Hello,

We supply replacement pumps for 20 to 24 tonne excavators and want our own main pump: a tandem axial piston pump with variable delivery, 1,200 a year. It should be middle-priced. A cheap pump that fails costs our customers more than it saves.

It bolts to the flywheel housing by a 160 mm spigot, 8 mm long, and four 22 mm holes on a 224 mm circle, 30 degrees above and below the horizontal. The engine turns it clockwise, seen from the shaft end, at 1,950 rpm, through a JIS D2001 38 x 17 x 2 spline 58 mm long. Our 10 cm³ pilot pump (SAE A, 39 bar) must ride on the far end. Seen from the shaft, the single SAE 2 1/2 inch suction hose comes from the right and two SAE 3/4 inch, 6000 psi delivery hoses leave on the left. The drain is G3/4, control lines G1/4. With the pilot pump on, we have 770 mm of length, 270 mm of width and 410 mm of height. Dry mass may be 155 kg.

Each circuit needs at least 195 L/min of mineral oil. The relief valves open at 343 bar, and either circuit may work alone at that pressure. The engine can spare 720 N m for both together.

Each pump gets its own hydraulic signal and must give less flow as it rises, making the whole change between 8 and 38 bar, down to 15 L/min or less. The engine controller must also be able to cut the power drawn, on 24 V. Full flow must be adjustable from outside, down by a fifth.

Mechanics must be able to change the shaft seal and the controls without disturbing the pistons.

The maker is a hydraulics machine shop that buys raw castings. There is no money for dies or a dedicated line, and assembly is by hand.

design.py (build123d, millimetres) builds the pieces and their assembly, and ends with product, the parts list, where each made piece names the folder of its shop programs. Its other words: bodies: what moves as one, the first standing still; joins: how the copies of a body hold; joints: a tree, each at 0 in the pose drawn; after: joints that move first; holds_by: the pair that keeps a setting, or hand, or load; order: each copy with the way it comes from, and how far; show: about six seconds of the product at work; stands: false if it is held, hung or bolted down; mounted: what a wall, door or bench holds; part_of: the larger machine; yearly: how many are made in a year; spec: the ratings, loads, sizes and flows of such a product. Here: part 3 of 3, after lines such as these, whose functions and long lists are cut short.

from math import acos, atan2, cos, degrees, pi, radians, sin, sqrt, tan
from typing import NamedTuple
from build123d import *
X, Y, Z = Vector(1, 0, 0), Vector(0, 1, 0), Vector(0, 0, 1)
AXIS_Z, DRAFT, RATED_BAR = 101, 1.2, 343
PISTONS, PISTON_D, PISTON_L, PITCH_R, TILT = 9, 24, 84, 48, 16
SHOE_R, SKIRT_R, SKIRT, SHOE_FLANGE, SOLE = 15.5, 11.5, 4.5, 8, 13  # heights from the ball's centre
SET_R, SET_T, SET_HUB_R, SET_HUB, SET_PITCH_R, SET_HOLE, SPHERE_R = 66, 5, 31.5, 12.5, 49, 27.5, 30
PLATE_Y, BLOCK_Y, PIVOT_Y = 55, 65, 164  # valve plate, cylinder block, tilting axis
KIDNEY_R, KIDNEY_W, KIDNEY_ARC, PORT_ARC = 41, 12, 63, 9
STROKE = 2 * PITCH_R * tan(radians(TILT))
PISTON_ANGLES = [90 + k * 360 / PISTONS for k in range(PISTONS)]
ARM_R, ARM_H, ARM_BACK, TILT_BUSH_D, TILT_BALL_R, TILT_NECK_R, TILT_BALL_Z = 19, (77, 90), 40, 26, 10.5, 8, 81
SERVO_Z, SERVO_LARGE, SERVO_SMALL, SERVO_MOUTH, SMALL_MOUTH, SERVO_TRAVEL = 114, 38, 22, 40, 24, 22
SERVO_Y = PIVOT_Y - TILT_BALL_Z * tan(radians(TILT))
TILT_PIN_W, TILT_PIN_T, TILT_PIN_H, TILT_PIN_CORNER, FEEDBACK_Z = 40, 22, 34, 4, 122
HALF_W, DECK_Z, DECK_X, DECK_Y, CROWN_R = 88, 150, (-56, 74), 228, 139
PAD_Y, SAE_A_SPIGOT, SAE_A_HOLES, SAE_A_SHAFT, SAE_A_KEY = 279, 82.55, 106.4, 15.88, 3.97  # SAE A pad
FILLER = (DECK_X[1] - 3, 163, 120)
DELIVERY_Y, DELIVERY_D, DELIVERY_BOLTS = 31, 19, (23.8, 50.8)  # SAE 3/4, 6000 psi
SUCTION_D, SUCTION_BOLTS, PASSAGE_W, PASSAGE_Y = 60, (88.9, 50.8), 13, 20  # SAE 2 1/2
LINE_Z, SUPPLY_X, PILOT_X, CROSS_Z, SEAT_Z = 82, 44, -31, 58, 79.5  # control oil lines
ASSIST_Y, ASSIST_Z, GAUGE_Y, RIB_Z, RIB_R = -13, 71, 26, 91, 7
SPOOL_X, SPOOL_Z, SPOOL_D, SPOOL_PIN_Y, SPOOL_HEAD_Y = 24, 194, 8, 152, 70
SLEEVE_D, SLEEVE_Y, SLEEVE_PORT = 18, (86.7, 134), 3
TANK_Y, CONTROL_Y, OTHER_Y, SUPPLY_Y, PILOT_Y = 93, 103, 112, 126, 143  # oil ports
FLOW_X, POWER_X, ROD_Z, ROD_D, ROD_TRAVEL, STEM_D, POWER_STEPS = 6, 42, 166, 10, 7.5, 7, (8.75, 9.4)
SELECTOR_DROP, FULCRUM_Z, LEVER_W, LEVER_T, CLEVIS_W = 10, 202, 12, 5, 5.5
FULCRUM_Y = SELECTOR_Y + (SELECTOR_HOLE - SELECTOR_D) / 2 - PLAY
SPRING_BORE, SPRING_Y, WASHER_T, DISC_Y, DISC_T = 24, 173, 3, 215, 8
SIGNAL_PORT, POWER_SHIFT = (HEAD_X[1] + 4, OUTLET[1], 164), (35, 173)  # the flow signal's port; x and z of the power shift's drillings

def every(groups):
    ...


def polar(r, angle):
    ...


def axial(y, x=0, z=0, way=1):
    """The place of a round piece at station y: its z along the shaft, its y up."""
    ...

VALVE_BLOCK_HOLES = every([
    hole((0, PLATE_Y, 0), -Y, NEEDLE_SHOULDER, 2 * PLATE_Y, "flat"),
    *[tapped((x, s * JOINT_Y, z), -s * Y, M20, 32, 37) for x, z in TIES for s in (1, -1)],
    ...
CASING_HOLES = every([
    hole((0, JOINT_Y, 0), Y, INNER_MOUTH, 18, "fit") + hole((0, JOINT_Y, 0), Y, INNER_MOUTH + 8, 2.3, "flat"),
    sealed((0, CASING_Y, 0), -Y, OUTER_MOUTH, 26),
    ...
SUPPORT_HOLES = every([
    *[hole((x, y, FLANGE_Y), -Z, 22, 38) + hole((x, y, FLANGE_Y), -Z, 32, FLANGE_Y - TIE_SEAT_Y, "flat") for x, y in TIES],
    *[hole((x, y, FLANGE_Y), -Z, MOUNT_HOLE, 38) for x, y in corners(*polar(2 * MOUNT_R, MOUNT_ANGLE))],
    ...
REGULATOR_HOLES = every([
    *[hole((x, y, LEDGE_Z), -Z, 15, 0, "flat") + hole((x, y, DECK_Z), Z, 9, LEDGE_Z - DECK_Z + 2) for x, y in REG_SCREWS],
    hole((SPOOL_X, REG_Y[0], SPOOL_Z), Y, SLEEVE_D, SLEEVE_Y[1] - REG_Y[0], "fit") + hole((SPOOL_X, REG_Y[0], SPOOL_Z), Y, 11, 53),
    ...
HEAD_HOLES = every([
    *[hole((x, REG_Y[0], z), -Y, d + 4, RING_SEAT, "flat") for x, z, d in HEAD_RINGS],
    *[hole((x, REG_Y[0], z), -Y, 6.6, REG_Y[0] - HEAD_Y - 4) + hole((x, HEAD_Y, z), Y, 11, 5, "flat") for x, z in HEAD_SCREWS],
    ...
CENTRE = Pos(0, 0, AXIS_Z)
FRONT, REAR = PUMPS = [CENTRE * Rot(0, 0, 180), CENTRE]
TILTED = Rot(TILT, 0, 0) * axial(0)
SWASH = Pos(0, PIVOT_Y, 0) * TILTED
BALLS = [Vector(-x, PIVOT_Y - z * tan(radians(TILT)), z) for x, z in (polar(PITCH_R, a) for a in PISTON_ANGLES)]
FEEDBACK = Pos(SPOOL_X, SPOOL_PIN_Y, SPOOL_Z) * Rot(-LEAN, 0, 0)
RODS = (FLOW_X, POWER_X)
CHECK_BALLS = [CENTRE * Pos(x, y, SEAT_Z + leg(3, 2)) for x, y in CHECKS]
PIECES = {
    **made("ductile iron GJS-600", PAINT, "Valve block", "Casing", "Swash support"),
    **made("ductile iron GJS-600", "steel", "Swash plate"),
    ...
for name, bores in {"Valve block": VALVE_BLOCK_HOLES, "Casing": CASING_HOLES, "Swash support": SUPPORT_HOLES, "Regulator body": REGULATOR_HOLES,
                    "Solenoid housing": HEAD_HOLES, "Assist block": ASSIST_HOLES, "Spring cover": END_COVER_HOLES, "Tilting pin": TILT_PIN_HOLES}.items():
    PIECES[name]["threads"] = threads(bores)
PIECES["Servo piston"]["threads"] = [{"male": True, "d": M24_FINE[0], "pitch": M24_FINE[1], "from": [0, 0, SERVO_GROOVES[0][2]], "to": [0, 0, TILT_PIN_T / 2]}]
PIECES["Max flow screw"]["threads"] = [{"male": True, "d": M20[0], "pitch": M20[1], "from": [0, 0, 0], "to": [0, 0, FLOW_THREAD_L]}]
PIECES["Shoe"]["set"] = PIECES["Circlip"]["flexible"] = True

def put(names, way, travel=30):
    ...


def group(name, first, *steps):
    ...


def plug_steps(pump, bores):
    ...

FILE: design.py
def pump_entries(n):
    """What one pump with its regulator adds to the product."""
    pump, side = PUMPS[n], ("front", "rear")[n]

    def each(piece, count):
        return [f"{piece}-{n * count + k + 1}" for k in range(count)]

    def one(piece):
        return each(piece, 1)[0]

    def at(*point):
        return (pump * Pos(*point)).position

    def way(direction):
        return at(direction) - at(0, 0, 0)

    def joint(name, kind, on, point, axis, **more):
        return {"name": f"{side} {name}", "type": kind, "on": on, "moves": f"{side} {name}", "at": at(*point), "axis": way(axis), **more}

    def slot(first, second, point, axis, along):
        return {"type": "slot", "between": [f"{side} {first}", f"{side} {second}"], "at": at(*point), "axis": way(axis), "along": way(along)}

    def ringed_piece(piece, fittings, direction, travel):
        return [group(piece, piece, put(fittings, -direction)), put(f"@{piece}", direction, travel)]

    out, across, normal, arm, pivot = way(Y), way(X), TILTED.z_axis.direction, TILTED.y_axis.direction, Vector(0, PIVOT_Y, 0)
    pistons, shoes, liners = (each(piece, PISTONS) for piece in ("Piston", "Shoe", "Liner"))
    levers, lever_pins, seats, discs, pins = *(each(piece, 2) for piece in ("Control lever", "Lever pin", "Spring seat", "Adjusting disc")), each("Locating pin", 3)
    body, swash, cradle_rings = one("Regulator body"), f"{side} swash", each("Cradle O-ring", 4)
    controls = list(zip(("flow", "power"), RODS, (one("Pilot piston"), one("Power piston")), levers, lever_pins, seats, (body, discs[1])))
    return {
        "rotor": [*map(one, ("Cylinder block", "Block facing", "Spherical bush", "Roller bearing inner ring", "Needle bearing needles", "Circlip")),
                  *liners, *each("Cylinder spring", PISTONS)],
        "bodies": [(f"{side} {name}", names) for name, names in [
            ("swash", [*map(one, ("Swash plate", "Shoe plate", "Tilting bush"))]),
            ("servo", [*map(one, ("Servo piston", "Tilting pin", "Feedback pin"))]),
            ("set plate", [one("Set plate")]),
            *every([(f"piston {k + 1}", [pistons[k]]), (f"shoe {k + 1}", [shoes[k]])] for k in range(PISTONS)),
            ("spool", [one("Spool")]),
            ("feedback", [*map(one, ("Feedback lever", "Spool pin", "Selector pin"))]),
            *every([(name, [rod, seat]), (f"{name} lever", [lever, pin])] for name, _, rod, lever, pin, seat, _ in controls)]],
        "joins": [[a, b, "press"] for a, b in [
            *zip(lever_pins, levers), *zip(pins, ("Valve block-1", "Valve block-1", one("Casing"))),
            *[(pin, one("Swash support")) for pin in each("Guide pin", 2)],
            (one("Tilting bush"), one("Swash plate")), (one("Feedback pin"), one("Tilting pin")), (one("Fulcrum pin"), body),
            (one("Spool pin"), one("Feedback lever")), (one("Selector pin"), one("Feedback lever")),
            (one("Needle bearing ring"), "Valve block-1"), (one("Roller bearing inner ring"), SHAFTS[n])]]
        + [*[[bronze, one("Cylinder block"), "braze"] for bronze in (one("Block facing"), *liners)],  # in one heat; ground, lapped and honed afterwards
           [one("Servo piston"), one("Tilting pin"), "glue"]],  # thread locker
        "joints": [
            joint("flow", "slide", "frame", (FLOW_X, OTHER_Y, ROD_Z), Y, range=[0, ROD_TRAVEL], holds_by="load"),
            joint("power", "slide", "frame", (POWER_X, OTHER_Y, ROD_Z), Y, range=[0, ROD_TRAVEL], holds_by="load", after={f"{side} flow": ROD_TRAVEL}),
            joint("servo", "slide", "frame", (0, SERVO_Y, SERVO_Z), Y, range=[0, SERVO_TRAVEL], holds_by="load", after={f"{side} spool": 0}),  # spool centred
            joint("swash", "hinge", "frame", pivot, -X, range=[0, TILT - 0.8]),
            joint("set plate", "hinge", swash, pivot, normal),
            *[joint(f"piston {k + 1}", "slide", "rotor", p, Y, range=[PIVOT_Y - p.Y + s * STROKE / 2 for s in (-1, 1)]) for k, p in enumerate(BALLS)],
            joint("shoe 1", "slide", f"{side} set plate", BALLS[0], arm, range=[-2, 0]),  # the shoes take turns at dragging the set plate
            *[joint(f"shoe {k + 1}", "turn-slide", f"{side} set plate", pivot, (p - pivot).normalized(), about=way(normal)) for k, p in enumerate(BALLS) if k],
            joint("spool", "slide", "frame", (SPOOL_X, CONTROL_Y, SPOOL_Z), Y, range=[-3.5, 4.5]),
            joint("feedback", "hinge", f"{side} spool", FEEDBACK.position, X, range=[-4, 21]),
            *[joint(f"{name} lever", "hinge", "frame", (SPOOL_X, FULCRUM_Y, FULCRUM_Z), X, range=[0, 12.1]) for name, *_ in controls]],
        "loops": [
            slot("swash", "servo", (0, SERVO_Y, TILT_BALL_Z), X, arm),  # a ball in a bore
            *[{"type": "ball", "between": [f"{side} piston {k + 1}", f"{side} shoe {k + 1}"], "at": at(p)} for k, p in enumerate(BALLS)],
            slot("feedback", "servo", (SPOOL_X, SERVO_Y, FEEDBACK_Z), X, FEEDBACK.z_axis.direction),
            slot("flow lever", "feedback", (FEEDBACK * Pos(-9, 0, -SELECTOR_DROP)).position, X, Z),  # sprung against one side of a wide hole
            *[slot(name, f"{name} lever", (x + (SPOOL_X - x) / 5, FULCRUM_Y, ROD_Z), X, Z) for name, x, *_ in controls]],
        # the stoppers and discs are set by screws and locknuts (most flow 112 to 80 cm3, least 6 to 19); here they stand as locked
        "stops": [{"joint": f"{side} {name}", "at": value, "between": pair} for name, value, *pair in [
            ("servo", 0, one("Servo piston"), one("Large stopper")), ("servo", SERVO_TRAVEL, one("Servo piston"), one("Small stopper")),
            *every([(name, 0, seat, body), (name, ROD_TRAVEL, rod, stop)] for name, _, rod, _, _, seat, stop in controls)]],
        "springs": [
            {"copy": one("Return spring"), "from": [f"{side} spool", at(SPOOL_X, SPOOL_HEAD_Y, SPOOL_Z)], "to": ["frame", at(SPOOL_X, SLEEVE_Y[0], SPOOL_Z)]},
            *[{"copy": one(spring), "from": [f"{side} {name}", at(x, SPRING_Y + WASHER_T, ROD_Z)], "to": ["frame", at(x, DISC_Y, ROD_Z)]}
              for spring, name, x in (("Pilot spring", "flow", FLOW_X), ("Outer power spring", "power", POWER_X), ("Inner power spring", "power", POWER_X))]],
        "pump steps": [
            put([one("Needle bearing ring"), one("Needle bearing needles")], out, 40), put(pins[:2], out), put(f"Valve plate {'RL'[n]}-1", out),
            put(one("Max flow screw"), out, 70), put(one("Max flow nut"), -out, 28),
            *[group(piston, piston, put(shoe, way(normal))) for piston, shoe in zip(pistons, shoes)],
            group(f"{side} pistons", one("Set plate"), *[{"put": [f"@{piston}"], "path": [way(centred(k)), 90 * out]} for k, piston in enumerate(pistons)]),
            group(f"{side} block", one("Cylinder block"), put(one("Block facing"), -out), put(liners, out, 100),
                  put(each("Cylinder spring", PISTONS), out, 70), put(one("Spherical bush"), out), put(f"@{side} pistons", out, 120)),
            group(f"{side} shaft", SHAFTS[n], put([one("Roller bearing outer ring"), one("Roller bearing inner ring")], out, 120), put(one("Circlip"), out, 100)),
            group(f"{side} support", one("Swash support"), *plug_steps(pump * axial(0), SUPPORT_HOLES),
                  put([one("Support O-ring"), *each("Guide pin", 2)], -out), put(f"@{side} shaft", out, 290)),
            group(f"{side} tilting pin", one("Tilting pin"), put(one("Feedback pin"), across)),
            group(swash, one("Swash plate"), put(one("Tilting bush"), way(arm)), put(one("Shoe plate"), -way(normal), 40)),
            group(f"{side} casing", one("Casing"), *plug_steps(pump, CASING_HOLES), put(one("Drain plug"), -across), put(one("Filler plug"), across),
                  {"put": [f"@{side} tilting pin"], "path": [-80 * Z, 120 * out]}, put(one("Servo piston"), -out, 140),
                  *ringed_piece(one("Large stopper"), [one("Large stopper O-ring"), one("Large back-up ring")], -out, 20),
                  *ringed_piece(one("Small stopper"), [one("Small stopper O-ring"), one("Small back-up ring")], out, 20),
                  {"put": [f"@{swash}"], "path": [-18.2 * way(arm), 120 * out]}, put([pins[2], *cradle_rings[2:]], out), put(f"@{side} support", out, 240),
                  # the rotating group slides onto its shaft through the open inner end
                  put(f"@{side} block", -out, 200), put([one("Casing O-ring"), *each("Line O-ring", 3), *cradle_rings[:2]], -out)),
            put(f"@{side} casing", out, 80), put(each("Tie bolt", 4), out, 250), put(one("Min flow screw"), out, 50), put(one("Min flow nut"), out)],
        "cover steps": [put(each("Cover screw", 4), out)],
        "regulator steps": [
            *[group(lever, lever, put(pin, s * across)) for lever, pin, s in zip(levers, lever_pins, (-1, 1))],
            group(f"{side} linkage", one("Feedback lever"), put(one("Selector pin"), across), put(f"@{levers[0]}", -across), put(f"@{levers[1]}", across)),
            group(f"{side} spool", one("Spool"), put(one("Return spring"), out, 100)),
            group(f"{side} solenoid", [one("Solenoid valve"), one("Solenoid coil")], put([one(f"{ring} O-ring") for ring in ("Valve", "Large nose", "Small nose")], -out, 40)),
            group(f"{side} housing", one("Solenoid housing"), *plug_steps(pump, HEAD_HOLES), put([one("Spool O-ring"), one("Feed O-ring"), *each("Rod O-ring", 2)], out),
                  put(f"@{side} solenoid", out, 40)),
            group(f"{side} regulator", body, put(one("Sleeve"), -out, 50), put(one("Pilot piston"), -out, 140), put(one("Power piston"), out, 140),
                  put(f"@{side} linkage", -Z, 70), put(one("Fulcrum pin"), across, 50), put(f"@{side} spool", -out, 80), put(one("Spool pin"), -across, 65),
                  *plug_steps(pump, REGULATOR_HOLES), put(one("Linkage plug"), across), put(seats, out, 55),
                  put([*map(one, ("Pilot spring", "Outer power spring", "Inner power spring"))], out, 55),
                  *every(ringed_piece(disc, ring, out, 20) for disc, ring in zip(discs, each("Disc O-ring", 2))),
                  put(one("Spring cover"), out), put(each("Spring cover screw", 4), out), put(each("Adjusting screw", 2), out), put(each("Adjusting nut", 2), out),
                  put(f"@{side} housing", -out, 110), put(each("Housing screw", 4), -out, 60)),
            put([one("Window O-ring"), *each("Deck O-ring", 4)], Z),
            put(f"@{side} regulator", way(FEEDBACK.z_axis.direction), 45), put(each("Regulator screw", 6), Z, 60)],
    }


def centred(k):
    """The move that lifts a shoe out of the set plate and leaves its piston in the middle of the hole."""
    hole_centre = (SWASH * Pos(*polar(SET_PITCH_R, PISTON_ANGLES[k]), SHOE_FLANGE - SET_T / 2)).position
    return hole_centre + 9 * Y - BALLS[k]


SHAFTS = ["Drive shaft-1", "Driven shaft-1"]
ENTRIES = [pump_entries(n) for n in range(2)]


def destroked(share):
    """The control pistons and servos of both pumps at this share of their travel toward least flow."""
    return {f"{side} {name}": share * travel for side in ("front", "rear") for name, travel in (("flow", ROD_TRAVEL), ("power", ROD_TRAVEL), ("servo", SERVO_TRAVEL))}


def of_both(key):
    return every(entries[key] for entries in ENTRIES)


product = {
    "name": "Tandem axial piston pump, 2 x 112 cm3",
    "yearly": 1200,
    "part_of": "excavator",
    "pieces": PIECES,
    "bodies": {"frame": ["Valve block-1"], "rotor": [*SHAFTS, "Coupling-1", "Gear pump shaft-1", *of_both("rotor")], **dict(of_both("bodies")),
               **{f"check {k}": [f"Check ball-{k}"] for k in range(1, 5)}},
    "joins": [["Shaft seal-1", "Seal cover-1", "press"], *of_both("joins")],  # the seal is sold oversize and drawn at its bore
    "joints": [{"name": "shaft", "type": "hinge", "on": "frame", "moves": "rotor", "at": CENTRE.position, "axis": Y, "after": destroked(0)}, *of_both("joints"),
               *[{"name": f"check {k}", "type": "slide", "on": "frame", "moves": f"check {k}", "at": at.position, "axis": Z, "range": [0, 1.2], "holds_by": "load"}
                 for k, at in enumerate(CHECK_BALLS, 1)]],
    **{key: of_both(key) for key in ("loops", "stops", "springs")},
    "order": [
        {"put": ["Valve block-1"]}, put([f"Check ball-{k + 1}" for k in range(4)], Z), *plug_steps(CENTRE, VALVE_BLOCK_HOLES),
        put(["Eye bolt-1", "Eye bolt-2"], Z), put("Coupling-1", Y, 110), *of_both("pump steps"),
        group("seal cover", "Seal cover-1", put("Shaft seal-1", Y), put("Cover O-ring-1", Y)), put("@seal cover", -Y, 100),
        group("adapter", "Pump adapter-1", put("Cover O-ring-2", -Y)), put("@adapter", Y), *of_both("cover steps"),
        put("Gear pump O-ring-1", Y), put(["Gear pump-1", "Gear pump shaft-1"], Y, 40), put(["Gear pump screw-1", "Gear pump screw-2"], Y),
        group("assist block", "Assist block-1", put("Assist O-ring-1", -X)), put("@assist block", X), put([f"Assist screw-{k + 1}" for k in range(3)], X),
        *of_both("regulator steps")],
    "show": [{"move": {"shaft": 360 * turn, **destroked(share)}, "seconds": 2, "steady": True} for turn, share in ((1, 0), (2, 1), (3, 0))],
    "stands": False,
    "mounted": ["Swash support-1"],
    "spec": {
        "size": [241, 693, 364], "grams": 140000, "volts": 24, "watts": 34,  # the two solenoids; the shaft takes about 120 kW
        "mates": [["Drive shaft-1", "JIS D2001 spline 38 x 17 x 2"], ["Assist block-1", "G1/4 port"],
                  *[[f"{piece}-{n + 1}", name, (PUMPS[n] * Pos(at)).position, way] for n, way in enumerate((-X, X))
                    for piece, name, at in (("Casing", "G3/4 port", FILLER), ("Solenoid housing", "G1/4 port", SIGNAL_PORT))],
                  ["Pump adapter-1", "SAE A mount", [0, PAD_Y, AXIS_Z], Y],
                  ["Valve block-1", "G1/4 port", [-HALF_W, GAUGE_Y, AXIS_Z + CROSS_Z], -X],
                  *[["Valve block-1", "SAE code 62 port 3/4", [-HALF_W, s * DELIVERY_Y, AXIS_Z], -X] for s in (1, -1)],
                  ["Valve block-1", "SAE code 61 port 2 1/2", [HALF_W, 0, AXIS_Z], X]],
        "loads": [{"joint": "shaft", "newton_metres": 610}, {"in": "Valve block-1", "bar": RATED_BAR}],
        "work": [{"drive": "rear servo", "by": "fluid", "out": "rear swash", "travel": 15}],
        "flows": [{"of": "mineral oil", "bar": RATED_BAR, "in": [-KIDNEY_R, s * PLATE_Y, AXIS_Z], "out": [3 - HALF_W, s * DELIVERY_Y, AXIS_Z], "bore": PASSAGE_W}
                  for s in (1, -1)]
        + [{"of": "mineral oil", "bar": 1, "in": [HALF_W - 3, 0, AXIS_Z], "out": [KIDNEY_R, s * PLATE_Y, AXIS_Z], "bore": PASSAGE_W} for s in (1, -1)],
    },
}
